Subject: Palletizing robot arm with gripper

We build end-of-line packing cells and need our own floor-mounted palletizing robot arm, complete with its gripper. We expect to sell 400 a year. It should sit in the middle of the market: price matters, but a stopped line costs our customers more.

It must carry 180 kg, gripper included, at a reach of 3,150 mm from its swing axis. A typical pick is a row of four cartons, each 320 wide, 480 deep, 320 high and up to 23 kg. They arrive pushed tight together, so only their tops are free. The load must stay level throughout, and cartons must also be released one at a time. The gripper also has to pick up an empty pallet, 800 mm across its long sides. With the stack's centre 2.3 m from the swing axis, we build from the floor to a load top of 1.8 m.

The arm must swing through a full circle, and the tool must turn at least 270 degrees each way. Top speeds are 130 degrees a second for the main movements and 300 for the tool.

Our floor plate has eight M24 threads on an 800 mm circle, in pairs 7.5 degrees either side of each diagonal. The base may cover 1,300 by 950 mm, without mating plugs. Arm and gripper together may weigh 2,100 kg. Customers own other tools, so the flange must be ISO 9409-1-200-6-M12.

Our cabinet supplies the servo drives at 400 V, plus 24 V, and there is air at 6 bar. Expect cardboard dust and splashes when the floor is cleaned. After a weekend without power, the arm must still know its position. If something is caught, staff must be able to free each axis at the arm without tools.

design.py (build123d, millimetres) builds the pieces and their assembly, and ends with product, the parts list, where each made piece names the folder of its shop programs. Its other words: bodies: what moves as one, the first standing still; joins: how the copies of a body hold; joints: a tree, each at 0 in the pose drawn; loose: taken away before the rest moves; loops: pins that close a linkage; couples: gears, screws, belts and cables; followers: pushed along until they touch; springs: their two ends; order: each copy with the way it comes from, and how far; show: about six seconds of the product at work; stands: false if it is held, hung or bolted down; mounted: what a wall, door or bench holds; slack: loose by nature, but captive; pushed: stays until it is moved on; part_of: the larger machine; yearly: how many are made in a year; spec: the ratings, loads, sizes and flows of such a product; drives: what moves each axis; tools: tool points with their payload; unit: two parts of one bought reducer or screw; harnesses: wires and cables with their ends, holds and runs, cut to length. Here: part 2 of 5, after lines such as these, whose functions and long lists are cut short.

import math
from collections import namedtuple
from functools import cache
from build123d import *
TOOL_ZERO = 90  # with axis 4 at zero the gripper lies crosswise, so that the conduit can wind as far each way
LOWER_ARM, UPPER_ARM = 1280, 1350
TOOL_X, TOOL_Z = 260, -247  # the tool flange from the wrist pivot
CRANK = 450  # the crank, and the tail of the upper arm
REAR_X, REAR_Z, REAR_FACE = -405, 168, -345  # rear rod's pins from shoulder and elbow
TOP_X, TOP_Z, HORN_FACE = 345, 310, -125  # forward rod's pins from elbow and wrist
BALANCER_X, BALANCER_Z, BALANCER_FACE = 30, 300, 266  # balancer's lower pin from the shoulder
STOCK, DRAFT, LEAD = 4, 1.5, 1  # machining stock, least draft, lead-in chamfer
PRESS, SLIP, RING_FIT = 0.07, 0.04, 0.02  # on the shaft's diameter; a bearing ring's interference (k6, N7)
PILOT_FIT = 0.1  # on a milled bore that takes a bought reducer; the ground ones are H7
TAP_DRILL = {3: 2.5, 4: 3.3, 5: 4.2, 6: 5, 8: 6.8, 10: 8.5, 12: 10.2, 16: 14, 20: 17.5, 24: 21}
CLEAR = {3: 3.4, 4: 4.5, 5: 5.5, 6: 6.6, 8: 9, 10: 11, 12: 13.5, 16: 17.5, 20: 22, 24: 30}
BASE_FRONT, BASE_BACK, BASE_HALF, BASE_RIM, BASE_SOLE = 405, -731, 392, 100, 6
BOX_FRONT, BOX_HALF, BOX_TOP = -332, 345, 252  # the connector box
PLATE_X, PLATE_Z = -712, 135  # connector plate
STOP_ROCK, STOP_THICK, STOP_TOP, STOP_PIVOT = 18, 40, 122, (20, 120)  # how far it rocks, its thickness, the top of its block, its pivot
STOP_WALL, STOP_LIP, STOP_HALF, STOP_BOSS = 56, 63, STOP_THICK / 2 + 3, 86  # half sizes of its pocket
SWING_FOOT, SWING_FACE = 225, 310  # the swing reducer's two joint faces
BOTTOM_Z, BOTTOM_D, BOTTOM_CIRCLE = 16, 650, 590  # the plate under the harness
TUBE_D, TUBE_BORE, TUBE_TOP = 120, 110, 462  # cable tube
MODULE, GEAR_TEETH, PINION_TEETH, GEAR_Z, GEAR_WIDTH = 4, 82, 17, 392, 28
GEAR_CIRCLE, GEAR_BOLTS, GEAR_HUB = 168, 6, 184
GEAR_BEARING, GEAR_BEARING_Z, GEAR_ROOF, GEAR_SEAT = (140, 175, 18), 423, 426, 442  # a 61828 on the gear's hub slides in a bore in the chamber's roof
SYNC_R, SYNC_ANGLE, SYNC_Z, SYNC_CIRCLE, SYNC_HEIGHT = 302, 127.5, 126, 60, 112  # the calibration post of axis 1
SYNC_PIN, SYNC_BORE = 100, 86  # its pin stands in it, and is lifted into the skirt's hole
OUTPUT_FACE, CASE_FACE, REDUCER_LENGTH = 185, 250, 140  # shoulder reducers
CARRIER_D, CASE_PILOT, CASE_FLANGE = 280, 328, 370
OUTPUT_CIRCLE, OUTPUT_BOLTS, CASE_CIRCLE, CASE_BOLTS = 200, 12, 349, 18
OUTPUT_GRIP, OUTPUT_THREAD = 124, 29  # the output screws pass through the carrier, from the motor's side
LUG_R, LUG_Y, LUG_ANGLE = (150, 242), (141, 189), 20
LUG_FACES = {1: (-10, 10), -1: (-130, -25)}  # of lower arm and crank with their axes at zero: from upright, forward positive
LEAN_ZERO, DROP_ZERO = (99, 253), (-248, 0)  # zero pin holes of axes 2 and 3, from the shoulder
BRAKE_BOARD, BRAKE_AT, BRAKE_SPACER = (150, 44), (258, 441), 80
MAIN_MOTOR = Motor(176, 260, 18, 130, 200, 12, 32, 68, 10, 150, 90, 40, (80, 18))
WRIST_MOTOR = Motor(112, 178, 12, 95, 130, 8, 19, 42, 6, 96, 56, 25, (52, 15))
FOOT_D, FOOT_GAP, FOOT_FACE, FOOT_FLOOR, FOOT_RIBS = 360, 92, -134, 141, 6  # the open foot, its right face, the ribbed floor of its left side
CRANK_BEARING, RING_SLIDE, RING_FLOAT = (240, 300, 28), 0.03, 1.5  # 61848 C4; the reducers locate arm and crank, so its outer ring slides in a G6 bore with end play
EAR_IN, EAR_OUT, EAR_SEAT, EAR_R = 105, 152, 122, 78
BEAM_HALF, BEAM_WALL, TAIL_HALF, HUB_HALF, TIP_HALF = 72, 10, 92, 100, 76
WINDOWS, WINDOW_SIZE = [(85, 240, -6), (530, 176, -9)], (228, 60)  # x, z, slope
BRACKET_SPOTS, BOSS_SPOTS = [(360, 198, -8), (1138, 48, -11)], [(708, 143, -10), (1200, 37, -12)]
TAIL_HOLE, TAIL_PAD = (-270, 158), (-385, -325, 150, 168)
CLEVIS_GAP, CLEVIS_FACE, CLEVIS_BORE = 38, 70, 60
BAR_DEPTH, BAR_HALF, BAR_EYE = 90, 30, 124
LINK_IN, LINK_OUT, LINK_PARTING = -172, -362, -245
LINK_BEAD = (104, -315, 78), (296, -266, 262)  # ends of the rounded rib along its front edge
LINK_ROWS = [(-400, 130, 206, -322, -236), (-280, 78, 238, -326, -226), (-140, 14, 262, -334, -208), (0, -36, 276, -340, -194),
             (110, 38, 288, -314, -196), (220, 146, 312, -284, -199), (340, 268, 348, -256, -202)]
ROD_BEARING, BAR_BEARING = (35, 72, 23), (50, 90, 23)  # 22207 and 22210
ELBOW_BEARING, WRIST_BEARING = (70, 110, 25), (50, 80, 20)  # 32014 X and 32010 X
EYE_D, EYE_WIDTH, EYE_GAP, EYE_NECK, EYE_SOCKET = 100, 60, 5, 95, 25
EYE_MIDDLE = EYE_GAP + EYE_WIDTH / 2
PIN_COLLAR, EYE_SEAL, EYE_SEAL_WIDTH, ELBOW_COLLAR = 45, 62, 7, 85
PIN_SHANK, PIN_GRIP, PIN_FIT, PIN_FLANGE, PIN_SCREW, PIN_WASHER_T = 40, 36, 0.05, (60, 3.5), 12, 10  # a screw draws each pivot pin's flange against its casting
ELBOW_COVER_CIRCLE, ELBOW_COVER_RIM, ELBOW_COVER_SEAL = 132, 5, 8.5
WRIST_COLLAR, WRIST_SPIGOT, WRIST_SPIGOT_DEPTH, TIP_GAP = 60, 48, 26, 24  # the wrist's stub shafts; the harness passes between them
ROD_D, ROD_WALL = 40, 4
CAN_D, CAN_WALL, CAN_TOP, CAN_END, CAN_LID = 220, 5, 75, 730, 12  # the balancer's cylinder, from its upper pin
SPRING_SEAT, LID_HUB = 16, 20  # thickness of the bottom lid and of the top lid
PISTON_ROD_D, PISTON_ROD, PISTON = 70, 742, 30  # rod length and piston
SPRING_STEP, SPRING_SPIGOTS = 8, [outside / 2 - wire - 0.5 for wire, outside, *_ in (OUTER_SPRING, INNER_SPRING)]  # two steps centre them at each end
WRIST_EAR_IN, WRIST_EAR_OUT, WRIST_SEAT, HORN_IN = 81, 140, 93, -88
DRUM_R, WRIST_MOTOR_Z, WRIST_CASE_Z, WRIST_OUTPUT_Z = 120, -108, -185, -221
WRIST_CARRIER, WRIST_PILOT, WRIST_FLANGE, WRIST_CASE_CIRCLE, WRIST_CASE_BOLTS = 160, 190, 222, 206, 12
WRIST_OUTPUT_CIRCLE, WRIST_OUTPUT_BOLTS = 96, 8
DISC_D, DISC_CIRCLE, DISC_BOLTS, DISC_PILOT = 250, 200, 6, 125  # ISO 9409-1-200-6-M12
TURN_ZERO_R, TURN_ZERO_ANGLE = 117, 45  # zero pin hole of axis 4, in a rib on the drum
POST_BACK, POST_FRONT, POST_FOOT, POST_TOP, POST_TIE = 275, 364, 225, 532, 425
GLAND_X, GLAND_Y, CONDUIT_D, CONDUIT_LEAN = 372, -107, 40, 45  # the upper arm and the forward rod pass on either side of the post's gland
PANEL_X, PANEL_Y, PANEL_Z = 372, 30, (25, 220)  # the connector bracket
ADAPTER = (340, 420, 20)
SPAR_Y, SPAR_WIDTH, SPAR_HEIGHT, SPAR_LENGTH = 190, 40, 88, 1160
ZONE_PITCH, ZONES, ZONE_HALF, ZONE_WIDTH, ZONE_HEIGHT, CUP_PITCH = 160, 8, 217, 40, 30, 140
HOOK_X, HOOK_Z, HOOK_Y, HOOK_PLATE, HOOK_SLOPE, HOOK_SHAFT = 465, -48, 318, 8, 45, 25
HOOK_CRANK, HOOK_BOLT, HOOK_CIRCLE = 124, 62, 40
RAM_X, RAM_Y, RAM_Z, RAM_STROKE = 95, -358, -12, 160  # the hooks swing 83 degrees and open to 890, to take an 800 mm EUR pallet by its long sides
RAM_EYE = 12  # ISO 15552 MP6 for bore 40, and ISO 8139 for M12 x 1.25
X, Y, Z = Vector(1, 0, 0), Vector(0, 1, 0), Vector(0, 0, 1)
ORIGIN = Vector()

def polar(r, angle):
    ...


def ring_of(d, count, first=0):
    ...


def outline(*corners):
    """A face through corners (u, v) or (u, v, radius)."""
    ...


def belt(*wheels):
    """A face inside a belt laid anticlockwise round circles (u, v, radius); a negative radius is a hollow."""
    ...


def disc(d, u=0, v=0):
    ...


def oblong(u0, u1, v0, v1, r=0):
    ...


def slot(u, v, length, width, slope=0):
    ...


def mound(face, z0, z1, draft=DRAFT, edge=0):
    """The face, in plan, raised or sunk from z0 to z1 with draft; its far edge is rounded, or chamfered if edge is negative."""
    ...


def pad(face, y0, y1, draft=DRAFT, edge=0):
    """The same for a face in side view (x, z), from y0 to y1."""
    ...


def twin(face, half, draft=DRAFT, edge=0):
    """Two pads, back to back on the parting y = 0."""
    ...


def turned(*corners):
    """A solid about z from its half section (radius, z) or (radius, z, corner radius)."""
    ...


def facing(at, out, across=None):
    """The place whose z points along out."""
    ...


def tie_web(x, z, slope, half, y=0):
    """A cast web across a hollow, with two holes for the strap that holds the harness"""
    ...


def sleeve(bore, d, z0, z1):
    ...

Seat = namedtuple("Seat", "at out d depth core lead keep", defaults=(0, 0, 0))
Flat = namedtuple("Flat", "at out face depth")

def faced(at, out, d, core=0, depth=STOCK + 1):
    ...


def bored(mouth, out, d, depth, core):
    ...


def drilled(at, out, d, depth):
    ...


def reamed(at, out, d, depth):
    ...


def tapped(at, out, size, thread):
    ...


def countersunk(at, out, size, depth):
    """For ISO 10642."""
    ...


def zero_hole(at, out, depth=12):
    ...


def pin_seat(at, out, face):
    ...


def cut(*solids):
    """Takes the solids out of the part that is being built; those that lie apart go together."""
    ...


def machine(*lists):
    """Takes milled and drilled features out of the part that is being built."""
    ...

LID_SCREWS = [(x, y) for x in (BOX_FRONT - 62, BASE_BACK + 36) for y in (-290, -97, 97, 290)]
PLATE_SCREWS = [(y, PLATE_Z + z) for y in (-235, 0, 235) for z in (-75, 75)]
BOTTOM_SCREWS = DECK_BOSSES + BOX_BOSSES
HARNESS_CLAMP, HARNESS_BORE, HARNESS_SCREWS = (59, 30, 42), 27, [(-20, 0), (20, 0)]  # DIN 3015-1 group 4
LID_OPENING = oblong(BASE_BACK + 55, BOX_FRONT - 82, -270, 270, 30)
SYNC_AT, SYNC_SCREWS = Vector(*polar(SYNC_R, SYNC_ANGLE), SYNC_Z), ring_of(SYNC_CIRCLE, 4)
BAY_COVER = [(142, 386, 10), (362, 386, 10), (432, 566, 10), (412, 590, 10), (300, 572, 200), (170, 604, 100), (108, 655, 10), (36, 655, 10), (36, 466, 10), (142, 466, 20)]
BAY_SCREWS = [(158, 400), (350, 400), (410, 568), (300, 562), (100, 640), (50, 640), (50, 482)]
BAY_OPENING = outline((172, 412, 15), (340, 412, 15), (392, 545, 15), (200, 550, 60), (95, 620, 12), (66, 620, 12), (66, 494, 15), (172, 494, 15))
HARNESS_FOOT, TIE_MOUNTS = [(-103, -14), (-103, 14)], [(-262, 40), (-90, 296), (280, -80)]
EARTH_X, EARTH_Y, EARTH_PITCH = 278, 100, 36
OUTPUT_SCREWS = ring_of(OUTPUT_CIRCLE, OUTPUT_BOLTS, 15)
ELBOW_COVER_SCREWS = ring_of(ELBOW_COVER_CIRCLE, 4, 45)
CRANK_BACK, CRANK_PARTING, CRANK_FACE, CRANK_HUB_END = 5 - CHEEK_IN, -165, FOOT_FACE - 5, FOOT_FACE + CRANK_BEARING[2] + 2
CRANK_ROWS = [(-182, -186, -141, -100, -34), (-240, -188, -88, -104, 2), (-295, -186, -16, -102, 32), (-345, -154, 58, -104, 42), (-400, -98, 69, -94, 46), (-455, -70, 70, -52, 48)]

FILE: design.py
CRANK_HUB, WEB_BLEND = 172, 11  # radii of the hub and of the web's corners
NOSE, NOSE_TILT = 89, 17  # the clevis's flat that meets the arm's buffers: distance from the pin, slope


def clevis_seats(x, z):
    return [seat for s in (1, -1) for seat in (faced((x, s * CLEVIS_FACE, z), Y * s, 76, 44, 24), bored((x, s * CLEVIS_FACE, z), Y * s, CLEVIS_BORE, CLEVIS_FACE - CLEVIS_GAP + 1, 44))]


CRANK_MILLED = [faced((0, -OUTPUT_FACE - 5, 0), -Y, 308, 120), bored((0, -OUTPUT_FACE - 5, 0), -Y, CARRIER_D, 5, 120),
                faced((0, CRANK_HUB_END, 0), Y, 262, 120), Seat(Y * FOOT_FACE, Y, 280, CRANK_HUB_END - FOOT_FACE, lead=LEAD, keep=CRANK_BEARING[0] + RING_FIT), *clevis_seats(-CRANK, 0)]
CRANK_HOLES = [*[tapped((x, -OUTPUT_FACE, z), -Y, 16, OUTPUT_THREAD) for x, z in OUTPUT_SCREWS], reamed((OUTPUT_CIRCLE / 2, -OUTPUT_FACE, 0), -Y, 10, 15),
               zero_hole((DROP_ZERO[0], CRANK_BACK, DROP_ZERO[1]), -Y)]


def crank_web():
    """Side view of the hub and of the sector between the two stop faces, which point at the axis and run into the hub with a radius."""
    def beside(angle, r, aside):
        return tuple(Vector(r, aside).rotate(Axis.Z, 90 - angle))[:2]

    (low, high), root, tip = LUG_FACES[-1], math.sqrt((CRANK_HUB + WEB_BLEND) ** 2 - WEB_BLEND ** 2) + 0.1, LUG_R[1] - WEB_BLEND
    return belt((0, 0, CRANK_HUB), (*beside(high, root, -WEB_BLEND), -WEB_BLEND), (*beside(high, tip, WEB_BLEND), WEB_BLEND), (-112, 98, 100), (-282, 8, 40), (-292, -58, 30),
                (*beside(low, tip, -WEB_BLEND), WEB_BLEND), (*beside(low, root, WEB_BLEND), -WEB_BLEND))


@cache
def crank_skin():
    with BuildPart() as part:
        add([pad(crank_web(), CRANK_PARTING, y, DRAFT, 6) for y in (CRANK_BACK, CRANK_FACE)])
        cut(pad(disc(CASE_PILOT + 56), CRANK_BACK - 1, -OUTPUT_FACE - 4, 64))  # clear of the reducer's case
        loft([oblong(y0, y1, z0, z1, 16).moved(facing((x, 0, 0), X, Y)) for x, y0, y1, z0, z1 in CRANK_ROWS])
        add([pad(disc(306), -170, -OUTPUT_FACE - 5 - STOCK, 3), pad(disc(256), -150, CRANK_HUB_END + STOCK)])
        add(twin(disc(122, -CRANK, 0), CLEVIS_FACE + STOCK))
        add(twin(outline((-56, 10, 8), (96, 10, 8), (50, NOSE + 1, 8), (-44, NOSE + 1, 8)).moved(Pos(-CRANK, 0) * Rot(0, 0, -NOSE_TILT)), CLEVIS_FACE + 2, 1, 4))
    return part.part


@cache
def crank_rooms():
    gap = outline((-540, -130, 20), (-415, -130, 20), (-405, -64, 15), (-365, -30, 40), (-240, 2, 20), (-240, 110, 20), (-540, 110, 20))
    lock_boss_way = outline((-384, 110), (-384, 50, 20), (-350, 16, 20), (-300, 16), (-300, 110))
    neck_pocket = mound(belt((-272, -140, 22), (-335, -72, 32)), -150, -26, 2, 14)  # cores out the middle of the neck, from below
    return [twin(gap, CLEVIS_GAP, 0, 8), neck_pocket, pad(lock_boss_way, 0, 90, 0), pad(disc(52, -CRANK, 0), -110, 90, 0), pad(disc(130), -210, -90, 0)]


def make_crank():
    with BuildPart() as part:
        add(crank_skin())
        cut(*crank_rooms())
        machine(CRANK_MILLED, CRANK_HOLES)
    return part.part


# ---------------------------------------------------------------- parallel bar, from its lower eye
BAR_MILLED = [seat for z in (0, LOWER_ARM) for seat in (faced((0, BAR_HALF + 3, z), Y, BAR_EYE + 4, 76), faced((0, -BAR_HALF - 3, z), -Y, BAR_EYE + 4, 76),
                                                        faced((0, BAR_HALF + 0.5, z), Y, BAR_BEARING[1] + 2, 76, 3), bored((0, -BAR_HALF - 3, z), -Y, BAR_BEARING[1], 2 * BAR_HALF + 4, 76))]
BAR_GROOVES = [Seat(Vector(0, y, z), -Y, 93.5, 3.15, BAR_BEARING[1]) for z in (0, LOWER_ARM) for y in (-BAR_BEARING[2] / 2, BAR_BEARING[2] / 2 + 3.15)]  # DIN 472


@cache
def bar_skin():
    with BuildPart() as part:
        add(twin(slot(0, LOWER_ARM / 2, LOWER_ARM + BAR_DEPTH - 20, BAR_DEPTH, 90), BAR_HALF, 4, 18))
        for z in (0, LOWER_ARM):
            add(twin(disc(BAR_EYE, 0, z), BAR_HALF + 3 + STOCK))
            cut(turned((0, -40), (41, -40), (39, 0), (41, 40), (0, 40)).moved(facing((0, 0, z), Y)))
    return part.part


def make_parallel_bar():
    with BuildPart() as part:
        add(bar_skin())
        machine(BAR_MILLED, BAR_GROOVES)
    return part.part


# ---------------------------------------------------------------- upper arm, from the elbow axis
def pair(x, z, slope, apart):
    return [(x + u, z + v) for u, v in (polar(apart / 2, slope + 90), polar(apart / 2, slope - 90))]


BRACKET_SCREWS = [p for spot in BRACKET_SPOTS for p in pair(*spot, 40)]
EQUIPMENT_BOSSES = [p for spot in BOSS_SPOTS for p in pair(*spot, 60)]
UPPER_ARM_MILLED = [*clevis_seats(-CRANK, 0),
                    *[seat for s in (1, -1) for seat in (faced((0, s * HUB_HALF, 0), Y * s, 150, 56), bored((0, s * HUB_HALF, 0), Y * s, ELBOW_BEARING[0], 80, 56),
                                                         faced((UPPER_ARM, s * TIP_HALF, 0), Y * s, 112), bored((UPPER_ARM, s * TIP_HALF, 0), Y * s, WRIST_SPIGOT, WRIST_SPIGOT_DEPTH, 0))]]
UPPER_ARM_HOLES = [*[drilled((x, s * y, z), Y * s, CLEAR[6], 17) for x, z in BRACKET_SCREWS for s, y in ((1, BEAM_HALF + 3), (-1, BEAM_HALF))], *[tapped((x, BEAM_HALF + 3, z), Y, 10, 17) for x, z in EQUIPMENT_BOSSES],
                   *[tapped((UPPER_ARM, s * (TIP_HALF - WRIST_SPIGOT_DEPTH), 0), Y * s, 24, 32) for s in (1, -1)], tapped((TAIL_HOLE[0], TAIL_HALF + 3, TAIL_HOLE[1]), Y, 10, 20)]


@cache
def upper_arm_skin():
    beam = outline((-375, 90, 40), (480, 102, 1500), (1340, -76, 40), (1370, 62, 40), (620, 268, 4000), (-175, 350, 90))
    tail = belt((-CRANK, 0, 66), (0, 0, 90), (200, -25, -110), (262, 122, 26), (-270, 122, 72), (-462, 62, 52))
    with BuildPart() as part:
        add(twin(beam, BEAM_HALF, 4, 20))
        add(twin(tail, TAIL_HALF, 2, 16))
        add([twin(disc(142), HUB_HALF + STOCK), twin(disc(110, UPPER_ARM, 0), TIP_HALF + STOCK), twin(oblong(*TAIL_PAD, 5), 30, 4, 3)])
        add([pad(disc(32, x, z), BEAM_HALF - 4, BEAM_HALF + 3, 20) for x, z in EQUIPMENT_BOSSES])
        add([pad(disc(44, x, z), BEAM_HALF - 1, BEAM_HALF + 3, 20) for x, z in BRACKET_SCREWS])
        add([pad(disc(32, *TAIL_HOLE), TAIL_HALF - 4, TAIL_HALF + 3, 20), pad(oblong(-135, -70, 306, 326, 4), BEAM_HALF - 9, BEAM_HALF + 2, 5)])
    return part.part


@cache
def upper_arm_rooms():
    inside = outline((-353, 101, 30), (481, 112, 1500), (1285, -54, 20), (1300, 70, 20), (618, 258, 4000), (-170, 339, 80))
    half = BEAM_HALF - BEAM_WALL
    with BuildPart() as part:
        add(twin(inside, half, 4, 10))
        add(twin(outline((-580, -150, 20), (100, -150, 20), (100, -91, 20), (-88, -42, 20), (-88, 130, 20), (-340, 130, 20), (-440, 78, 20), (-580, 78, 20)), CLEVIS_GAP, DRAFT, 6))  # the bar swings in here
        add(twin(outline((-385, -40, 20), (-80, -62, 20), (-80, 66, 60), (95, 70, 20), (235, 132, 20), (-285, 172, 30), (-385, 120, 20)), TAIL_HALF - 13, 2, 10))
        add(twin(outline((104, -40, 16), (250, -40, 16), (250, 150, 16), (104, 150, 16)), half - 12, DRAFT, 10))  # harness in
        add(twin(outline((1130, -110, 16), (1250, -130, 16), (1258, 10, 16), (1150, 20, 16)), half - 14, DRAFT, 10))  # hand hole
        add(twin(outline((1240, -42), (1318, -58, 8), (1318, -120, 10), (1450, -120, 10), (1450, 120, 10), (1318, 120, 10), (1318, 52, 10), (1240, 52)), TIP_GAP))  # harness out, through the wrist's axis
        for x, z, slope in WINDOWS:
            add(twin(slot(x, z, WINDOW_SIZE[0] + 4, WINDOW_SIZE[1] + 4, slope), BEAM_HALF + 45))
    return [part.part, twin(disc(64), 150), twin(disc(52, -CRANK, 0), 130)]


def window_bevels():
    return [pad(slot(x, z, WINDOW_SIZE[0] + 26, WINDOW_SIZE[1] + 26, slope), s * (BEAM_HALF + 1), s * (BEAM_HALF - 7), 60) for x, z, slope in WINDOWS for s in (1, -1)]


def make_upper_arm():
    with BuildPart() as part:
        add(upper_arm_skin())
        cut(*window_bevels(), *upper_arm_rooms())
        machine(UPPER_ARM_MILLED, UPPER_ARM_HOLES)
    return part.part


# ---------------------------------------------------------------- triangular link, from the elbow axis
TOP_FACE, TOP_BACK = HORN_FACE - 2 * EYE_MIDDLE, -261
LINK_SEATS = (LINK_IN - 32, LINK_OUT + 47)  # shoulders of its two bearings
LINK_MILLED = [faced((0, LINK_IN, 0), Y, 140, 60), bored((0, LINK_IN, 0), Y, WRIST_BEARING[1] - RING_FIT, LINK_IN - LINK_SEATS[0], 60),
               *pin_seat((TOP_X, TOP_FACE, TOP_Z), Y, 106),
               faced((0, LINK_OUT, 0), -Y, 140, 60), bored((0, LINK_OUT, 0), -Y, WRIST_BEARING[1] - RING_FIT, LINK_SEATS[1] - LINK_OUT, 60),
               *pin_seat((REAR_X, REAR_FACE, REAR_Z), -Y, 106)]
LINK_HOLES = [countersunk((TOP_X, TOP_BACK, TOP_Z), -Y, PIN_SCREW, 29), countersunk((REAR_X, REAR_FACE + 50, REAR_Z), Y, PIN_SCREW, 14)]


def link_loft(rows, wall=0):
    sections = []
    for x, low, high, outer, inner in rows:
        low, high, outer, inner = low + wall, high - wall, outer + wall, inner - wall
        a, b = 0.12 * (LINK_PARTING - outer), 0.12 * (inner - LINK_PARTING)
        r, s = min(22 - wall, 6 * a), min(16 - wall, 6 * b)
        sections.append(outline((LINK_PARTING, low), (inner, low + b, s), (inner, high - b, s), (LINK_PARTING, high), (outer, high - a, r), (outer, low + a, r)).moved(facing((x, 0, 0), X, Y)).outer_wire())
    return Solid.make_loft(sections)


@cache
def link_skin():
    with BuildPart() as part:
        add(link_loft(LINK_ROWS))
        foot, head = map(Vector, LINK_BEAD)
        add(mound(slot(0, 0, (head - foot).length + 44, 44), -16, 10, 14, 11).moved(facing((foot + head) / 2, (head - foot).cross(-Y).cross(head - foot), head - foot)))
        add([pad(disc(136), LINK_PARTING, LINK_IN + STOCK).fuse(pad(disc(136), LINK_PARTING, LINK_OUT - STOCK)),
             pad(disc(100, REAR_X, REAR_Z), LINK_PARTING, -230, 3, 5).fuse(pad(disc(100, REAR_X, REAR_Z), LINK_PARTING, REAR_FACE - STOCK)),
             pad(disc(102, TOP_X, TOP_Z), LINK_PARTING, TOP_FACE + STOCK).fuse(pad(disc(102, TOP_X, TOP_Z), LINK_PARTING, TOP_BACK, 3, 8))])
    return part.part


@cache
def link_rooms():
    with BuildPart() as part:
        add(link_loft([(-352, 112, 219, -323, -231), (-280, 84, 238, -326, -226), (-140, 20, 262, -334, -208), *LINK_ROWS[3:-1]], 11))
        cut(pad(slot(0, -30, 192, 130, 90), -180, -340, 0))
        add(pad(slot(240, 243, 120, 60, 38), -214, -252, 0, 8))
        window = oblong(-38, 92, 172, 210, 10)
        add([pad(window, LINK_PARTING, -380), pad(window, LINK_PARTING, -150)])
    return [part.part, pad(disc(70), LINK_PARTING, -130).fuse(pad(disc(70), LINK_PARTING, -410)), pad(disc(58, REAR_X, REAR_Z), -200, REAR_FACE + 50, 3, 6), pad(disc(28, TOP_X, TOP_Z), -180, -226, 3, 5)]


def make_triangular_link():
    with BuildPart() as part:
        add(link_skin())
        cut(*link_rooms())
        machine(LINK_MILLED, LINK_HOLES)
    return part.part


# ---------------------------------------------------------------- wrist housing, from the wrist pivot
POST_SCREWS, PANEL_SCREWS = [(POST_BACK + 16, POST_FOOT + 22), (POST_FRONT - 16, POST_FOOT + 22)], [(318, 60), (318, 185)]
WRIST_TIE, WRIST_TIE_Y = (93, -74, -20), -10  # web between the two sides, to which the harness is tied: x, z, slope
TURN_ZERO = Vector(TOOL_X, 0, WRIST_MOTOR_Z - 10) + Vector(*polar(TURN_ZERO_R, TURN_ZERO_ANGLE))
WRIST_OIL = [tapped((TOOL_X - 20, 132, -146), Y, 20, 48), tapped((TOOL_X + 80, 0, WRIST_MOTOR_Z), Z, 20, 32)]  # level hole and filler; the drain is in the reducer's middle
WRIST_MILLED = [*[seat for s in (1, -1) for seat in (faced((0, s * WRIST_EAR_OUT, 0), Y * s, 116, 62), bored((0, s * WRIST_EAR_OUT, 0), Y * s, WRIST_BEARING[1] - RING_FIT, WRIST_EAR_OUT - WRIST_SEAT, 62),
                                                     bored((0, s * WRIST_SEAT, 0), Y * s, 72, WRIST_SEAT - WRIST_EAR_IN + 1, 62))],
                *pin_seat((TOP_X, HORN_FACE, TOP_Z), -Y, 96), faced(WRIST_OIL[0].at, Y, 32, depth=3), faced(WRIST_OIL[1].at, Z, 40),
                faced((TOOL_X, 0, WRIST_CASE_Z), -Z, 2 * TURN_ZERO_R + 28, WRIST_PILOT - 2 * STOCK), bored((TOOL_X, 0, WRIST_CASE_Z), -Z, WRIST_PILOT + PILOT_FIT, 40, WRIST_PILOT - 2 * STOCK),
                faced((TOOL_X, 0, WRIST_MOTOR_Z), Z, 160, WRIST_MOTOR.pilot - 2 * STOCK), bored((TOOL_X, 0, WRIST_MOTOR_Z), Z, WRIST_MOTOR.pilot, 28, WRIST_MOTOR.pilot - 2 * STOCK)]
WRIST_HOLES = [*WRIST_OIL, *[tapped((TOOL_X + x, y, WRIST_CASE_Z), -Z, 8, 20) for x, y in ring_of(WRIST_CASE_CIRCLE, WRIST_CASE_BOLTS)],
               *[tapped((TOOL_X + x, y, WRIST_MOTOR_Z), Z, 8, 15) for x, y in ring_of(WRIST_MOTOR.circle, 4, 45)],
               *[tapped((x, HORN_IN, z), Y, 8, 18) for x, z in POST_SCREWS + PANEL_SCREWS],
               zero_hole(TURN_ZERO, Z, TURN_ZERO.Z - WRIST_CASE_Z)]


@cache
def wrist_skin():
    with BuildPart() as part:
        add(turned((0, WRIST_CASE_Z - STOCK), (DRUM_R, WRIST_CASE_Z - STOCK), (DRUM_R - 2, WRIST_MOTOR_Z - 6, 14), (79, WRIST_MOTOR_Z - 4), (77, WRIST_MOTOR_Z + STOCK), (0, WRIST_MOTOR_Z + STOCK)).moved(Pos(TOOL_X, 0)))
        add(pad(belt((0, 0, 54), (175, -150, 32), (290, -152, 30)), -HORN_IN, 134, 3, 12))
        add(pad(belt((0, 0, 54), (175, -150, 32), (312, -152, 30), (TOP_X, TOP_Z, 54), (92, 62, -45)), HORN_IN, HORN_FACE + 2, 3, 10))
        add(pad(belt((0, 0, 50), (175, -148, 30), (300, -148, 30), (325, 190, 24), (285, 190, 24), (112, 28, -45)), -110, -136, 20, 8))
        for s in (1, -1):
            add(pad(disc(112), s * WRIST_EAR_IN, s * (WRIST_EAR_OUT + STOCK)))
        add([pad(disc(86, TOP_X, TOP_Z), -110, HORN_FACE - STOCK, 5), mound(disc(24, TURN_ZERO.X, TURN_ZERO.Y), WRIST_CASE_Z - STOCK, TURN_ZERO.Z, 1, 2)])
        add([tie_web(*WRIST_TIE, 100, WRIST_TIE_Y), mound(disc(38, WRIST_OIL[1].at.X), WRIST_MOTOR_Z - 12, WRIST_MOTOR_Z + STOCK, 5)])
    return part.part


@cache
def wrist_rooms():
    pilot, hole = WRIST_PILOT / 2 - STOCK, WRIST_MOTOR.pilot / 2 - STOCK
    return [turned((0, -200), (pilot, -200), (pilot, -134, 4), (hole, -134), (hole, -95), (0, -95)).moved(Pos(TOOL_X, 0)), pad(disc(64), -150, 150, 0)]


def make_wrist_housing():
    with BuildPart() as part:
        add(wrist_skin())
        cut(*wrist_rooms())
        machine(WRIST_MILLED, WRIST_HOLES)
    return part.part


# ---------------------------------------------------------------- eyes of rods and balancer: bore along z, open end up, neck along x
EYE_MILLED = [faced((0, 0, -EYE_WIDTH / 2), -Z, EYE_D + 4, 52), faced((0, 0, EYE_WIDTH / 2), Z, EYE_D + 4, 52),
              bored((0, 0, EYE_WIDTH / 2), Z, ROD_BEARING[1], (EYE_WIDTH + ROD_BEARING[2]) / 2, 52), Seat(Z * (-EYE_WIDTH / 2 - 1), Z, EYE_SEAL, 20, 52)]
EYE_GROOVE = [Seat(Z * (ROD_BEARING[2] / 2), Z, 75, 2.65, ROD_BEARING[1])]  # DIN 472
ROD_EYE_MILLED = [faced((EYE_NECK, 0, 0), X, 56), bored((EYE_NECK, 0, 0), X, ROD_D + 0.2, EYE_SOCKET, 0)]
BALANCER_EYE_MILLED, BALANCER_EYE_HOLES = [faced((CAN_TOP, 0, 0), X, 62)], [tapped((CAN_TOP, 0, 0), X, 20, 24)._replace(depth=31)]


@cache
def eye_skin(neck, d):
    half = EYE_WIDTH / 2 + 3
    with BuildPart() as part:
        add(turned((27, 0), (28, -half), (EYE_D / 2 - 1, -half), (EYE_D / 2, 0), (EYE_D / 2 - 1, half), (28, half)).moved(Rot(0, 0, 180)))
        add(turned((0, 32), (29, 32), (d / 2, neck + 1.5), (0, neck + STOCK)).moved(facing(ORIGIN, X, Y)))
    return part.part


def make_rod_eye():
    with BuildPart() as part:
        add(eye_skin(EYE_NECK, 51))
        machine(EYE_MILLED, EYE_GROOVE, ROD_EYE_MILLED)
    return part.part


def make_balancer_eye():
    with BuildPart() as part:
        add(eye_skin(CAN_TOP, 57))
        machine(EYE_MILLED, EYE_GROOVE, BALANCER_EYE_MILLED, BALANCER_EYE_HOLES)
    return part.part


# ---------------------------------------------------------------- turned pieces: half sections (radius, z) or (radius, z, chamfer)
def section(*corners):
    points, out = [Vector(*c[:2]) for c in corners], []
    for k, (corner, p) in enumerate(zip(corners, points)):
        out += [p + (q - p).normalized() * corner[2] for q in (points[k - 1], points[(k + 1) % len(points)])] if len(corner) == 3 else [p]
    return [(round(p.X, 3), round(p.Y, 3)) for p in out]


def revolved(half_section, *features):
    with BuildPart() as part:
        with BuildSketch(Plane.XZ):
            add(outline(*half_section))
        revolve(axis=Axis.Z)
        machine(*features)
    return part.part


def journal(z):
    """The end of a pin that carries an eye, from the face at z: seal land, bearing seat k6, thread M35 x 1.5."""
    seat, r = z + EYE_MIDDLE - ROD_BEARING[2] / 2, ROD_BEARING[0] / 2
    return [(PIN_COLLAR / 2, z), (PIN_COLLAR / 2, seat, 1.5), (r + 0.01, seat), (r + 0.01, seat + 21), (r, seat + 21.5), (r, seat + 33, 1.2), (0, seat + 33)]


def spring_steps(z):
    """The spigots of the outer and the inner spring, from the outer one's seat at z."""
    return [corner for k, r in enumerate(SPRING_SPIGOTS) for corner in ((r, z + k * SPRING_STEP), (r, z + (k + 1) * SPRING_STEP, 2))]


def elbow_seat():
    """Seat in the upper arm, collar, bearing seat and thread M70 x 2 of an elbow shaft."""
    r = ELBOW_BEARING[0] / 2
    return [(r - SLIP / 2, 24, LEAD), (r - SLIP / 2, HUB_HALF), (ELBOW_COLLAR / 2, HUB_HALF), (ELBOW_COLLAR / 2, EAR_SEAT - 2, 1.5), (r + 0.01, EAR_SEAT - 2), (r + 0.01, ELBOW_NUT - 3), (r, ELBOW_NUT - 2.5), (r, ELBOW_END, 1.5)]


ELBOW_SEATS = (ELBOW_BEARING[0] - SLIP, ELBOW_COLLAR, ELBOW_BEARING[0] + RING_FIT)
ELBOW_NUT, WRIST_NUT, LINK_NUT = EAR_SEAT + ELBOW_BEARING[2], WRIST_SEAT + WRIST_BEARING[2], -LINK_SEATS[1] + WRIST_BEARING[2]

PIN_NUT, ELBOW_END = EYE_MIDDLE + ROD_BEARING[2] / 2, ELBOW_NUT + 13
# Pins, shafts, gears and the inside of the balancer
PIVOT_PIN = section((0, -PIN_GRIP), ((PIN_SHANK + PIN_FIT) / 2, -PIN_GRIP, LEAD), ((PIN_SHANK + PIN_FIT) / 2, 0), (PIN_FLANGE[0] / 2, 0), (PIN_FLANGE[0] / 2, PIN_FLANGE[1], 0.5), (PIN_COLLAR / 2, PIN_FLANGE[1]), *journal(0)[1:])
PIVOT_PIN_HOLES = [tapped(Z * -PIN_GRIP, -Z, PIN_SCREW, 28)]
PIN_WASHER, PIN_WASHER_HOLES = section((0, 0), (28, 0, 0.5), (28, PIN_WASHER_T, LEAD), (0, PIN_WASHER_T)), [countersunk(Z * PIN_WASHER_T, Z, PIN_SCREW, PIN_WASHER_T + 1)]
ELBOW_COVER = section((48, -4, LEAD), (ELBOW_BEARING[1] / 2 - 0.06, -4, LEAD), (ELBOW_BEARING[1] / 2 - 0.06, 0), (75, 0), (75, ELBOW_COVER_RIM, LEAD), (56, ELBOW_COVER_RIM), (56, 18, 2), (33, 18),
                      (33, ELBOW_COVER_SEAL + 8), (40, ELBOW_COVER_SEAL + 8), (40, ELBOW_COVER_SEAL, 0.5), (48, ELBOW_COVER_SEAL))
ELBOW_COVER_HOLES = [drilled((x, y, ELBOW_COVER_RIM), Z, CLEAR[5], ELBOW_COVER_RIM + 1) for x, y in ELBOW_COVER_SCREWS]
BALANCER_CAP = section((0, -6), ((ROD_BEARING[1] + PRESS) / 2, -6, LEAD), ((ROD_BEARING[1] + PRESS) / 2, 0), (47, 0), (47, 4, LEAD), (28, 4), (28, 8, LEAD), (0, 8))
BALANCER_CAP_HOLES = [tapped(Z * 8, Z, 6, 16), *[tapped((x, y, 4), Z, 4, 6) for x, y in ring_of(84, 4, 45)]]  # grease nipple; screws in the others push the cap off
SYNC_POST = section((0, 0), (40, 0, 0.5), (40, 20, 2), (20, 20), (20, 88, 3), (11, 88), (11, SYNC_HEIGHT, 3), (0, SYNC_HEIGHT))
SYNC_POST_HOLES = [*[drilled((x, y, 20), Z, CLEAR[6], 21) for x, y in SYNC_SCREWS], zero_hole(Z * SYNC_HEIGHT, Z, SYNC_BORE - 2)]
LEFT_SHAFT = section((0, -54), (12, -54, 2), (12, 24), *elbow_seat(), (30, ELBOW_END), (30, BALANCER_FACE, LEAD), *journal(BALANCER_FACE))
LEFT_SHAFT_FLATS = [Flat(Vector(0, s * 25, 200), Y * s, oblong(-25, 25, -14, 14), 6) for s in (1, -1)]  # for a spanner
RIGHT_SHAFT = section((0, 24), *elbow_seat(), (30, ELBOW_END), (30, -LINK_SEATS[0] - WRIST_BEARING[2], 1.5), (25.01, -LINK_SEATS[0] - WRIST_BEARING[2]), (25.01, LINK_NUT - 3), (25, LINK_NUT - 2.5), (25, LINK_NUT + 14, 1.2), (0, LINK_NUT + 14))
RIGHT_SHAFT_HOLES = [tapped((0, 0, 24), -Z, 24, 38)]
WRIST_THREAD, WRIST_END = (TIP_GAP + 1, TIP_HALF - WRIST_SPIGOT_DEPTH + 4), WRIST_NUT + 24
WRIST_SHAFT = section((0, WRIST_THREAD[0]), (12, WRIST_THREAD[0], 2), (12, WRIST_THREAD[1]), ((WRIST_SPIGOT - SLIP) / 2, WRIST_THREAD[1], LEAD), ((WRIST_SPIGOT - SLIP) / 2, TIP_HALF), (WRIST_COLLAR / 2, TIP_HALF),
                      (WRIST_COLLAR / 2, WRIST_SEAT - 0.3, LEAD), (25.01, WRIST_SEAT - 0.3), (25.01, WRIST_NUT - 3), (25, WRIST_NUT - 2.5), (25, WRIST_NUT + 13, 1.2), (21, WRIST_NUT + 13), (21, WRIST_END, LEAD), (0, WRIST_END))
WRIST_SHAFT_FLATS = [Flat(Z * (WRIST_END - 10), Z, oblong(-30, 30, *sorted((s * 18, s * 40))), 10) for s in (1, -1)]  # for a spanner
BAR_PIN = section((0, -58), (24.98, -58, LEAD), (24.98, -12), (25.01, -11.5), (25.01, BAR_BEARING[2] / 2), ((CLEVIS_BORE + PRESS) / 2, BAR_BEARING[2] / 2, 1.5), ((CLEVIS_BORE + PRESS) / 2, CLEVIS_FACE), (35, CLEVIS_FACE), (35, CLEVIS_FACE + 4, LEAD), (0, CLEVIS_FACE + 4))
BAR_PIN_HOLES = [tapped((0, 0, -58), -Z, 12, 22), tapped((0, 0, CLEVIS_FACE + 4), Z, 16, 24)]
BAR_SLEEVE = section((6.75, 0), ((CLEVIS_BORE - SLIP) / 2, 0, LEAD), ((CLEVIS_BORE - SLIP) / 2, 58, 1.5), (25, 58, 0.5), (25, 9), (6.75, 9))
CABLE_TUBE = section((TUBE_BORE / 2, 0), (TUBE_D / 2 + 0.048, 0, LEAD), (TUBE_D / 2 + 0.048, 60), (TUBE_D / 2, 61), (TUBE_D / 2, TUBE_TOP - SWING_FOOT, 2), (TUBE_BORE / 2, TUBE_TOP - SWING_FOOT))
GEAR_TIP, PINION_TIP = MODULE * (GEAR_TEETH / 2 + 1), MODULE * (PINION_TEETH / 2 + 1)
GEAR_JOURNAL, GEAR_SHOULDER = GEAR_BEARING[0] + RING_FIT, GEAR_BEARING_Z - GEAR_Z
CENTRE_GEAR = section((63, 4), (GEAR_HUB / 2, 4), (GEAR_HUB / 2, 0, LEAD), (GEAR_TIP, 0), (GEAR_TIP, GEAR_WIDTH), (74, GEAR_WIDTH), (74, GEAR_SHOULDER), (GEAR_JOURNAL / 2, GEAR_SHOULDER),
                      (GEAR_JOURNAL / 2, GEAR_SHOULDER + GEAR_BEARING[2] - 1, LEAD), (63, GEAR_SHOULDER + GEAR_BEARING[2] - 1))
CENTRE_GEAR_HOLES = [countersunk((x, y, GEAR_WIDTH), Z, 8, GEAR_WIDTH - 3) for x, y in ring_of(GEAR_CIRCLE, GEAR_BOLTS)]
PINION_LENGTH, PINION_WIDTH, KEYWAY_TOP, BACKLASH = 58, 36, 19.3, 0.2
PINION = section((16, 0, 0.5), (PINION_TIP, 0), (PINION_TIP, PINION_WIDTH), (26, PINION_WIDTH), (26, PINION_LENGTH, LEAD), (16, PINION_LENGTH, LEAD))
SHAFT_WASHER = section((5.5, 0), (21, 0, 0.5), (21, 6, 0.5), (5.5, 6))
CAN_BORE = CAN_D / 2 - CAN_WALL + 0.1  # cold-drawn tube, honed
TOP_LID = section((11, 0), (CAN_D / 2, 0, 4), (CAN_D / 2, CAN_LID), (CAN_BORE - 0.3, CAN_LID), (CAN_BORE - 0.3, LID_HUB, LEAD), (11, LID_HUB))
BOTTOM_LID = section((40, 0, LEAD), (CAN_D / 2, 0, 4), (CAN_D / 2, CAN_LID), (CAN_BORE - 0.3, CAN_LID), (CAN_BORE - 0.3, SPRING_SEAT, LEAD), *spring_steps(SPRING_SEAT),
                     (50, SPRING_SEAT + 2 * SPRING_STEP), (50, 50, 3), (40, 50))
GUIDE_BUSH = section((35.1, -4, LEAD), (44, -4, LEAD), (44, 0), (40.03, 0), (40.03, 48, LEAD), (35.1, 48, LEAD))
PISTON_DISC = section((11, 0), (CAN_BORE - 0.8, 0, LEAD), (CAN_BORE - 0.8, PISTON, LEAD), *spring_steps(PISTON), (35.2, PISTON + 2 * SPRING_STEP, LEAD), (35.2, PISTON - 6), (11, PISTON - 6))
LID_VENT, LID_BREATHER = [drilled((55, 0, 0), -Z, 5, SPRING_SEAT + 2 * SPRING_STEP + 1)], [tapped((55, 0, 0), -Z, 8, 10)]  # the cylinder breathes through a filter
PISTON_VENTS, LID_NIPPLE = [drilled((x, y, 0), -Z, 16, PISTON + 2 * SPRING_STEP + 1) for x, y in ring_of(96, 4)], [tapped((-96, 0, 0), -Z, 6, 8)._replace(depth=LID_HUB + 1)]
JACK_HOLES = [tapped((0, s * 80, 0), -Z, 12, LID_HUB + 4) for s in (1, -1)]  # two M12x80 screws in these bear on the piston and take the springs' load off the eyes
GUIDE_BAND = 1.5
PISTON_GROOVE = (CAN_BORE - GUIDE_BAND - 0.15, 7.5, 22.5)  # radius, from, to
DISC_HEIGHT = WRIST_OUTPUT_Z - TOOL_Z
TOOL_DISC = section((20, 12), (DISC_PILOT / 2, 12), (DISC_PILOT / 2, 0, LEAD), (DISC_D / 2, 0, LEAD), (DISC_D / 2, DISC_HEIGHT + 4, 2), (WRIST_CARRIER / 2, DISC_HEIGHT + 4, LEAD), (WRIST_CARRIER / 2, DISC_HEIGHT), (20, DISC_HEIGHT))
TOOL_SCREWS, TOOL_DOWEL = ring_of(DISC_CIRCLE, DISC_BOLTS, 30), (DISC_CIRCLE / 2, 0)
DISC_SCREWS, DISC_DOWEL = ring_of(WRIST_OUTPUT_CIRCLE, WRIST_OUTPUT_BOLTS, 22.5), (70, 0)
DISC_SEAT = 20  # the screws' heads are sunk to here, which leaves 10 mm of the recess to a tool's centring spigot
TOOL_DISC_SEATS = [faced((x, y, DISC_SEAT), -Z, 18, depth=DISC_SEAT - 11) for x, y in DISC_SCREWS]
TOOL_DISC_HOLES = [*[drilled((x, y, 12), -Z, CLEAR[10], 15) for x, y in DISC_SCREWS], *[tapped((x, y, 0), -Z, 12, 20) for x, y in TOOL_SCREWS],
                   reamed((*TOOL_DOWEL, 0), -Z, 12, 15), reamed((*DISC_DOWEL, DISC_HEIGHT), Z, 10, 15),
                   zero_hole((*polar(TURN_ZERO_R, TURN_ZERO_ANGLE - TOOL_ZERO), DISC_HEIGHT + 4), Z)]
HUB_LENGTH, HUB_PIN = HOOK_Y - SPAR_Y - SPAR_WIDTH / 2 - 2, 20
HOOK_HUB = section((HOOK_SHAFT / 2, 0, 0.5), (19, 0, LEAD), (19, HUB_LENGTH - 10), (29, HUB_LENGTH - 10, 0.5), (29, HUB_LENGTH, 0.5), (HOOK_SHAFT / 2, HUB_LENGTH, 0.5))
HOOK_HUB_HOLES = [*[tapped((x, y, HUB_LENGTH), Z, 5, 12) for x, y in ring_of(HOOK_CIRCLE + 5, 4)], reamed((0, 19, HUB_PIN), Y, 8, 39)]
EYE_SLEEVE_LENGTH = -RAM_Y - (HOOK_Y - 8.5)
EYE_SLEEVE = section((4.25, 0), (11, 0, 0.5), (11, EYE_SLEEVE_LENGTH - 17), (RAM_EYE / 2 - 0.03, EYE_SLEEVE_LENGTH - 17), (RAM_EYE / 2 - 0.03, EYE_SLEEVE_LENGTH, 0.5), (4.25, EYE_SLEEVE_LENGTH))


def make_pivot_pin():
    return revolved(PIVOT_PIN, PIVOT_PIN_HOLES)


def make_pin_washer():
    return revolved(PIN_WASHER, PIN_WASHER_HOLES)


def make_elbow_cover():
    return revolved(ELBOW_COVER, ELBOW_COVER_HOLES)


def make_balancer_cap():
    return revolved(BALANCER_CAP, BALANCER_CAP_HOLES)


def make_calibration_post():
    return revolved(SYNC_POST, SYNC_POST_HOLES)


def make_left_elbow_shaft():
    return revolved(LEFT_SHAFT, LEFT_SHAFT_FLATS)


def make_right_elbow_shaft():
    return revolved(RIGHT_SHAFT, RIGHT_SHAFT_HOLES)


def make_wrist_shaft():
    return revolved(WRIST_SHAFT, WRIST_SHAFT_FLATS)


def make_bar_pin():
    return revolved(BAR_PIN, BAR_PIN_HOLES)


def make_bar_sleeve():
    return revolved(BAR_SLEEVE)


def make_cable_tube():
    return revolved(CABLE_TUBE)


def make_shaft_washer():
    return revolved(SHAFT_WASHER)


def make_top_lid():
    return revolved(TOP_LID, LID_NIPPLE, JACK_HOLES)


def make_bottom_lid():
    return revolved(BOTTOM_LID, LID_BREATHER, LID_VENT)


def make_guide_bush():
    return revolved(GUIDE_BUSH)


def make_piston():
    with BuildPart() as part:
        add(revolved(PISTON_DISC, PISTON_VENTS))
        cut(sleeve(2 * PISTON_GROOVE[0], CAN_D, *PISTON_GROOVE[1:]))
    return part.part


def make_tool_disc():
    return revolved(TOOL_DISC, TOOL_DISC_SEATS, TOOL_DISC_HOLES)


def make_hook_hub():
    return revolved(HOOK_HUB, HOOK_HUB_HOLES)


def make_eye_sleeve():
    return revolved(EYE_SLEEVE)


def teeth(count):
    """Involute teeth, 20 degrees, one of them on +x."""
    pitch = MODULE * count / 2
    base, root, tip = pitch * math.cos(math.radians(20)), pitch - 1.25 * MODULE, pitch + MODULE + 0.2

    def flank(r, side, k):
        involute = [math.tan(a) - a for a in (math.radians(20), math.acos(min(base / r, 1)))]
        return Vector(*polar(r, 360 * k / count + side * math.degrees(math.pi / 2 / count - BACKLASH / 2 / pitch + involute[0] - involute[1])))

    def foot(side, k, rise, aside):
        return flank(root + rise * blend, side, k).rotate(Axis.Z, side * math.degrees(aside * blend / root))

    blend = 0.75 + 19 / count  # the root radius that a hob leaves
    start, edges = max(base, root + blend), []
    for k in range(count):
        for side in (-1, 1):
            edges.append(Edge.make_spline([flank(start + (tip - start) * (i / 5) ** 1.5, side, k) for i in range(6)]))
            edges.append(Edge.make_three_point_arc(foot(side, k, 0, 1), foot(side, k, 0.3, 0.3), foot(side, k, 1, 0)))
            if start > root + blend:
                edges.append(Edge.make_line(flank(root + blend, side, k), flank(start, side, k)))
        edges += [Edge.make_line(flank(tip, -1, k), flank(tip, 1, k)), Edge.make_three_point_arc(foot(1, k, 0, 1), Vector(*polar(root, 360 * (k + 0.5) / count)), foot(-1, k + 1, 0, 1))]
    return Face(Wire(edges))


def make_centre_gear():
    with BuildPart() as part:
        add(revolved(CENTRE_GEAR, CENTRE_GEAR_HOLES))
        extrude(teeth(GEAR_TEETH).moved(Pos(0, 0, -2 * GEAR_WIDTH)), 4 * GEAR_WIDTH, mode=Mode.INTERSECT)
    return part.part


def make_pinion():
    with BuildPart() as part:
        add(revolved(PINION))
        extrude(teeth(PINION_TEETH), 2 * PINION_LENGTH, both=True, mode=Mode.INTERSECT)
        extrude(oblong(0, KEYWAY_TOP, -MAIN_MOTOR.key / 2, MAIN_MOTOR.key / 2), PINION_LENGTH, mode=Mode.SUBTRACT)  # DIN 6885, 10 x 8
    return part.part


# ---------------------------------------------------------------- sawn pieces
def sawn(face, length, holes=(), start=0):
    with BuildPart() as part:
        with BuildSketch(Plane.XY.offset(start)):
            add(face)
        extrude(amount=length)
        if holes:
            machine(holes)
    return part.part


ROD_START = EYE_NECK - EYE_SOCKET
CAN_LENGTH = CAN_END - CAN_TOP - 2 * CAN_LID
PISTON_ROD_HOLES = [tapped(ORIGIN, -Z, 20, 34), tapped(Z * PISTON_ROD, Z, 20, 34)]
HOOK_SHAFT_HALF = HOOK_Y + HOOK_PLATE
HOOK_SHAFT_HOLES = [reamed((0, HOOK_SHAFT / 2, s * (HOOK_Y - HUB_LENGTH + HUB_PIN)), Y, 8, HOOK_SHAFT + 1) for s in (1, -1)]
# Spar and zone bar lie along their own z, with y up and their top at y = 0.
SPAR_TOP, ZONE_TOP = -ADAPTER[2], -ADAPTER[2] - SPAR_HEIGHT
ZONE_X = [ZONE_PITCH * (k - (ZONES - 1) / 2) for k in range(ZONES)]
ADAPTER_SCREWS, VALVE_PLATE_SCREWS, ZONE_SCREW = (-140, -50, 50, 140), (260, 400), 13
SPAR_TIE = 192  # the front cylinder's hoses are tied down here
BLOCK_TOP, BLOCK_HEIGHT, BLOCK_HALF, BLOCK_DEPTH = -35, 40, 125, HOOK_Y - HOOK_PLATE - SPAR_Y - SPAR_WIDTH / 2
BLOCK_SCREWS, FILTER_SCREWS, SIDE_SCREW_Z = [s * (RAM_X + u) for s in (1, -1) for u in (-14, 14)], (290, 320), -52
SENSOR_X, SENSOR_Z = 505, -58
SPAR_OUTLINE = [(s * x, y) for s in (1, -1) for x, y in [(20, 0), (20, -60), (16, -60), (16, -68), (20, -68), (20, -SPAR_HEIGHT)][::s]]
SPAR_VOID = [(-12, -48), (12, -48), (12, -68), (-12, -68)]
SPAR_HOLES = [*[tapped((0, 0, z), Y, 10, 18) for z in ADAPTER_SCREWS], *[tapped((0, 0, z), Y, 6, 14) for z in (SPAR_TIE, *VALVE_PLATE_SCREWS)],
              *[tapped((0, -SPAR_HEIGHT, z + u), -Y, 6, 12) for z in ZONE_X for u in (-ZONE_SCREW, ZONE_SCREW)],
              *[tapped((-20, SIDE_SCREW_Z - SPAR_TOP, z), -X, 8, 22) for z in BLOCK_SCREWS], *[tapped((-20, SIDE_SCREW_Z - SPAR_TOP, z), -X, 6, 14) for z in FILTER_SCREWS],
              *[drilled((-20, HOOK_Z - SPAR_TOP, s * HOOK_X), -X, 28, 42) for s in (1, -1)], tapped((-20, SENSOR_Z - SPAR_TOP, SENSOR_X), -X, 10, 12)]
ZONE_FITTING = -70
ZONE_HOLES = [*[tapped((0, -ZONE_HEIGHT, k * CUP_PITCH), -Y, 10, 10) for k in (-1, 0, 1)], tapped((0, 0, -ZONE_FITTING), Y, 10, 10),
              *[tapped((0, -ZONE_HEIGHT / 2, s * ZONE_HALF), Z * s, 10, 18) for s in (1, -1)],
              *[drilled((u, 0, s * SPAR_Y), Y, CLEAR[6], ZONE_HEIGHT + 1) for s in (1, -1) for u in (-ZONE_SCREW, ZONE_SCREW)]]
CLAMP_FOOT = (-18, 2)
BLOCK_HOLES = [*[drilled((0, SIDE_SCREW_Z - BLOCK_TOP, z), X, CLEAR[8], BLOCK_DEPTH + 1) for z in BLOCK_SCREWS], *[tapped((-BLOCK_DEPTH / 2, 0, z), Y, 8, 16) for z in CLAMP_FOOT]]


def make_rear_rod():
    return sawn(disc(ROD_D) - disc(ROD_D - 2 * ROD_WALL), LOWER_ARM - 2 * ROD_START)


def make_forward_rod():
    return sawn(disc(ROD_D) - disc(ROD_D - 2 * ROD_WALL), UPPER_ARM - 2 * ROD_START)


def make_balancer_tube():
    return sawn(disc(CAN_D) - disc(2 * CAN_BORE), CAN_LENGTH)


def make_piston_rod():
    return sawn(disc(PISTON_ROD_D), PISTON_ROD, PISTON_ROD_HOLES)


def make_hook_shaft():
    return sawn(disc(HOOK_SHAFT), 2 * HOOK_SHAFT_HALF, HOOK_SHAFT_HOLES, -HOOK_SHAFT_HALF)


def make_spar():
    return sawn(outline(*SPAR_OUTLINE) - outline(*SPAR_VOID), SPAR_LENGTH, SPAR_HOLES, -SPAR_LENGTH / 2)


def make_zone_bar():
    return sawn(oblong(-ZONE_WIDTH / 2, ZONE_WIDTH / 2, -ZONE_HEIGHT, 0) - disc(TAP_DRILL[10], 0, -ZONE_HEIGHT / 2), 2 * ZONE_HALF, ZONE_HOLES, -ZONE_HALF)


def make_cylinder_block():
    return sawn(oblong(-BLOCK_DEPTH, 0, -BLOCK_HEIGHT, 0), 2 * BLOCK_HALF, BLOCK_HOLES, -BLOCK_HALF)


# ---------------------------------------------------------------- plates and bent sheet
# Blank: the flat face, its thickness, bends (x of the bend's start, angle; inner radius = BEND x thickness) and holes drilled afterwards.
Blank = namedtuple("Blank", "face t bends holes", defaults=((), ()))
BEND, K_FACTOR = 1.5, 0.43


def allowance(t, angle):
    return math.radians(abs(angle)) * (BEND + K_FACTOR) * t


def pierced(face, *holes):
    return (face - [hole if isinstance(hole, Face) else disc(*hole) for hole in holes]).face()


def strip(t, width, legs, angles, holes=(), drills=(), corner=4):
    """The blank of a strip with straight legs and bends between them; holes are (leg, along it, across, diameter)."""
    starts = [0]
    for leg, angle in zip(legs, angles):
        starts.append(starts[-1] + leg + allowance(t, angle))
    face = oblong(0, starts[-1] + legs[-1], -width / 2, width / 2, corner)
    return Blank(pierced(face, *[(d, starts[k] + u, v) for k, u, v, d in holes]) if holes else face, t, [(s + leg, a) for s, leg, a in zip(starts, legs, angles)], drills)


def bend_centre(t, start, angle):
    return Vector(start, 0, t + BEND * t if angle > 0 else -BEND * t)


def legs_of(blank):
    """For each leg: where it begins in the flat, and the place that the folds give the flat there."""
    legs = [(-5000, Location())]
    for start, angle in blank.bends:
        centre, done = bend_centre(blank.t, start, angle), start + allowance(blank.t, angle)
        legs.append((done, legs[-1][1] * Pos(centre) * Rot(0, -angle, 0) * Pos(-done, 0, -centre.Z)))
    return legs


def on_last_leg(blank, along):
    done, place = legs_of(blank)[-1]
    return place * Pos(done + along, 0)


def folded(blank):
    t, box = blank.t, blank.face.bounding_box()
    with BuildPart() as part:
        for (done, place), (start, angle) in zip(legs_of(blank), [*blank.bends, (5000, 0)]):
            extrude((blank.face & oblong(done, start, -5000, 5000)).moved(place), t, dir=Plane(place).z_dir)
            if angle:
                edge = oblong(box.min.Y, box.max.Y, 0, t).moved(facing(X * start, X, Y))
                add(Solid.revolve(edge, abs(angle), Axis(bend_centre(t, start, angle), Y * -math.copysign(1, angle))).moved(place))
        if blank.holes:
            machine(blank.holes)
    return part.part


GASKET, SQUEEZED = 2, 1.7
BASE_LID = Blank(pierced(oblong(BASE_BACK + 4, BOX_FRONT - 18, -BOX_HALF, BOX_HALF, 26), *[(CLEAR[6], x, y) for x, y in LID_SCREWS]), 4)
LID_GASKET = Blank(pierced(oblong(BASE_BACK + 14, BOX_FRONT - 42, -312, 312, 26), LID_OPENING, *[(CLEAR[6], x, y) for x, y in LID_SCREWS]), GASKET)
BOTTOM_HALF = [*[(x, y, 30) for x, y in ring_of(BOTTOM_D, 8)[1:4]], (-290, 84, 10), (BOX_FRONT - 49, 84, 10), (BOX_FRONT - 49, BOX_HALF - 20, 24), (BASE_BACK + 43, BOX_HALF - 20, 24)]
BOTTOM_PLATE = Blank(pierced(outline((BOTTOM_D / 2, 0, 30), *BOTTOM_HALF, *[(x, -y, r) for x, y, r in BOTTOM_HALF[::-1]]), *[(CLEAR[6], x, y) for x, y in BOTTOM_SCREWS]), 3)
POWER_SOCKET_Y, ROUND_SOCKETS, AIR_INLETS, EARTH_STUD = -110, [(20, 0), (80, 0)], [(135, 0), (180, 0)], (-195, -30)
POWER_SCREWS = [(POWER_SOCKET_Y + u, v) for u in (-65, 65) for v in (-16, 16)]  # housing size 24 B
PLATE_OUTLINE, PLATE_HOLES = oblong(-250, 250, -88, 88, 10), [(CLEAR[6], y, z - PLATE_Z) for y, z in PLATE_SCREWS]
CONNECTOR_PLATE = Blank(pierced(PLATE_OUTLINE, *PLATE_HOLES, oblong(POWER_SOCKET_Y - 56, POWER_SOCKET_Y + 56, -18, 18, 3), *[(20.5, *p) for p in ROUND_SOCKETS + AIR_INLETS]), 6,
                        holes=[*[tapped((u, v, 6), Z, 4, 8) for u, v in POWER_SCREWS], tapped((*EARTH_STUD, 6), Z, 6, 8)])
PLATE_GASKET = Blank(pierced(PLATE_OUTLINE, *PLATE_HOLES, oblong(-218, 218, -60, 60, 15)), GASKET)
# The bay's covers are drawn as seen from the robot's left: u = -x, v = z.
BAY_OUTLINE, BAY_HOLES = outline(*[(-x, z, r) for x, z, r in BAY_COVER]), [(CLEAR[6], -x, z) for x, z in BAY_SCREWS]
HATCH_SCREWS, GUARD_AT, GUARD_SCREW = [(u, v) for u in (-345, -225) for v in (492, 536)], (-BRAKE_AT[0], BRAKE_AT[1]), 62
HATCH_OPENING, GUARD_SIZE = oblong(-333, -237, 490, 538, 8), (146, 56)
GUARD_FLOOR, GUARD_HEIGHT, FLAP_TOP, BUTTON_PITCH = 3.5, 9, 17, 24
FLAP_HINGE, FLAP_HALF, HINGE_HALF, FLAP_OPEN = Vector(0, 33, 8), 41, 48, 110  # the flap opens until its back edge meets the battery hatch
BUTTONS = [BUTTON_PITCH * (k - 1.5) for k in range(4)]
HINGE_HOLES = [reamed(FLAP_HINGE + X * s * HINGE_HALF, X * s, 3, 20) for s in (1, -1)]
BAY_VENT = (-130, 545)
BAY_LID = Blank(pierced(BAY_OUTLINE, *BAY_HOLES, HATCH_OPENING, slot(*GUARD_AT, 106, 32)), 5,
                holes=[tapped((u, v, 5), Z, 5, 7) for u, v in [*HATCH_SCREWS, *[(GUARD_AT[0] + s * GUARD_SCREW, GUARD_AT[1]) for s in (1, -1)]]] + [tapped((*BAY_VENT, 5), Z, 12, 9)])
BAY_GASKET = Blank(pierced(BAY_OUTLINE, *BAY_HOLES, BAY_OPENING.mirror(Plane.YZ)), GASKET)
BATTERY_HATCH = Blank(pierced(oblong(-356, -214, 480, 548, 8), *[(CLEAR[5], *p) for p in HATCH_SCREWS]), 3)
HATCH_GASKET = Blank(pierced(BATTERY_HATCH.face, HATCH_OPENING), GASKET)
GUARD_GASKET = Blank(pierced(slot(0, 0, *GUARD_SIZE), *[(CLEAR[5], s * GUARD_SCREW, 0) for s in (1, -1)]), GASKET)  # a closed membrane, through which the buttons are pressed
# The stop pin bends the strong way, 85 x 40 at the lip, at 25 kN m: the 9.4 kJ of a crash at full speed, reach and load take 22 of the 35 degrees that it has before the dog can pass.
# Its hole is slack, so that the pocket takes the blow and the pivot still draws out when the bent pin is replaced.
STOP_FLANK = [(40, -55, 4), (47, -35, 20), (42, 75, 100), (32, 215, 150), (48, 276, 6), (48, 290, 6)]
STOP_PIN = Blank(outline(*[(s * u, v, r) for s in (1, -1) for u, v, r in STOP_FLANK[::s]]), STOP_THICK, holes=[drilled(Z * STOP_THICK, Z, STOP_PIVOT[0] + 1, STOP_THICK + 1)])
STOP_COVER = Blank(pierced(outline((-120, -34, 6), (120, -34, 6), (86, 58, 6), (-86, 58, 6)), oblong(-STOP_LIP - 1, STOP_LIP + 1, -STOP_THICK / 2 - 1, STOP_THICK / 2 + 1, 2)), GASKET)
EARTH_BRACKET = strip(6, 106, (32, 59), (90,), [(0, 12, s * EARTH_PITCH, CLEAR[6]) for s in (1, -1)], [tapped((41, 0, 50), -X, 6, 8)])
STAND_CLAMP = 102  # up its slope
HARNESS_STAND = strip(4, 58, (38, STAND_CLAMP + 16), (45,), [*[(0, 10, y, CLEAR[8]) for _, y in HARNESS_FOOT], *[(1, STAND_CLAMP, y, CLEAR[6]) for y, _ in HARNESS_SCREWS]])
HARNESS_BRACKET = strip(6, 30, (61, 71), (90,), [(1, u, 0, 9) for u in (27, 59)], [tapped((u, 0, 6), Z, 6, 8) for u in (11, 51)])
POST_NOTCH = [(POST_FRONT, TOP_Z - 32, 4), (TOP_X - 32, TOP_Z - 32, 30), (TOP_X - 32, TOP_Z + 32, 30), (POST_FRONT, TOP_Z + 32, 4)]  # round the pin's washer
POST = Blank(pierced(outline((POST_BACK, POST_FOOT, 5), (POST_FRONT, POST_FOOT, 5), *POST_NOTCH, (POST_FRONT, POST_TOP - 45, 20), (GLAND_X - 29, POST_TOP - 24, 20), (GLAND_X - 29, POST_TOP, 2), (POST_BACK, POST_TOP, 2)),
                     (9, POST_FRONT - 14, POST_TIE), *[(CLEAR[8], *p) for p in POST_SCREWS]), 8)
POST_HEAD = Blank(pierced(belt((POST_BACK + 4, GLAND_Y + 21, 9), (GLAND_X, GLAND_Y, 29), (GLAND_X + 24, GLAND_Y + 16, 14)), (CONDUIT_D + 0.5, GLAND_X, GLAND_Y)), 6)
PANEL_START, PANEL_MIDDLE, PANEL_TIE = 300, sum(PANEL_Z) / 2, -25
COUPLINGS, BOX_AT = [(452, 52), (452, 96)], (436, 168)
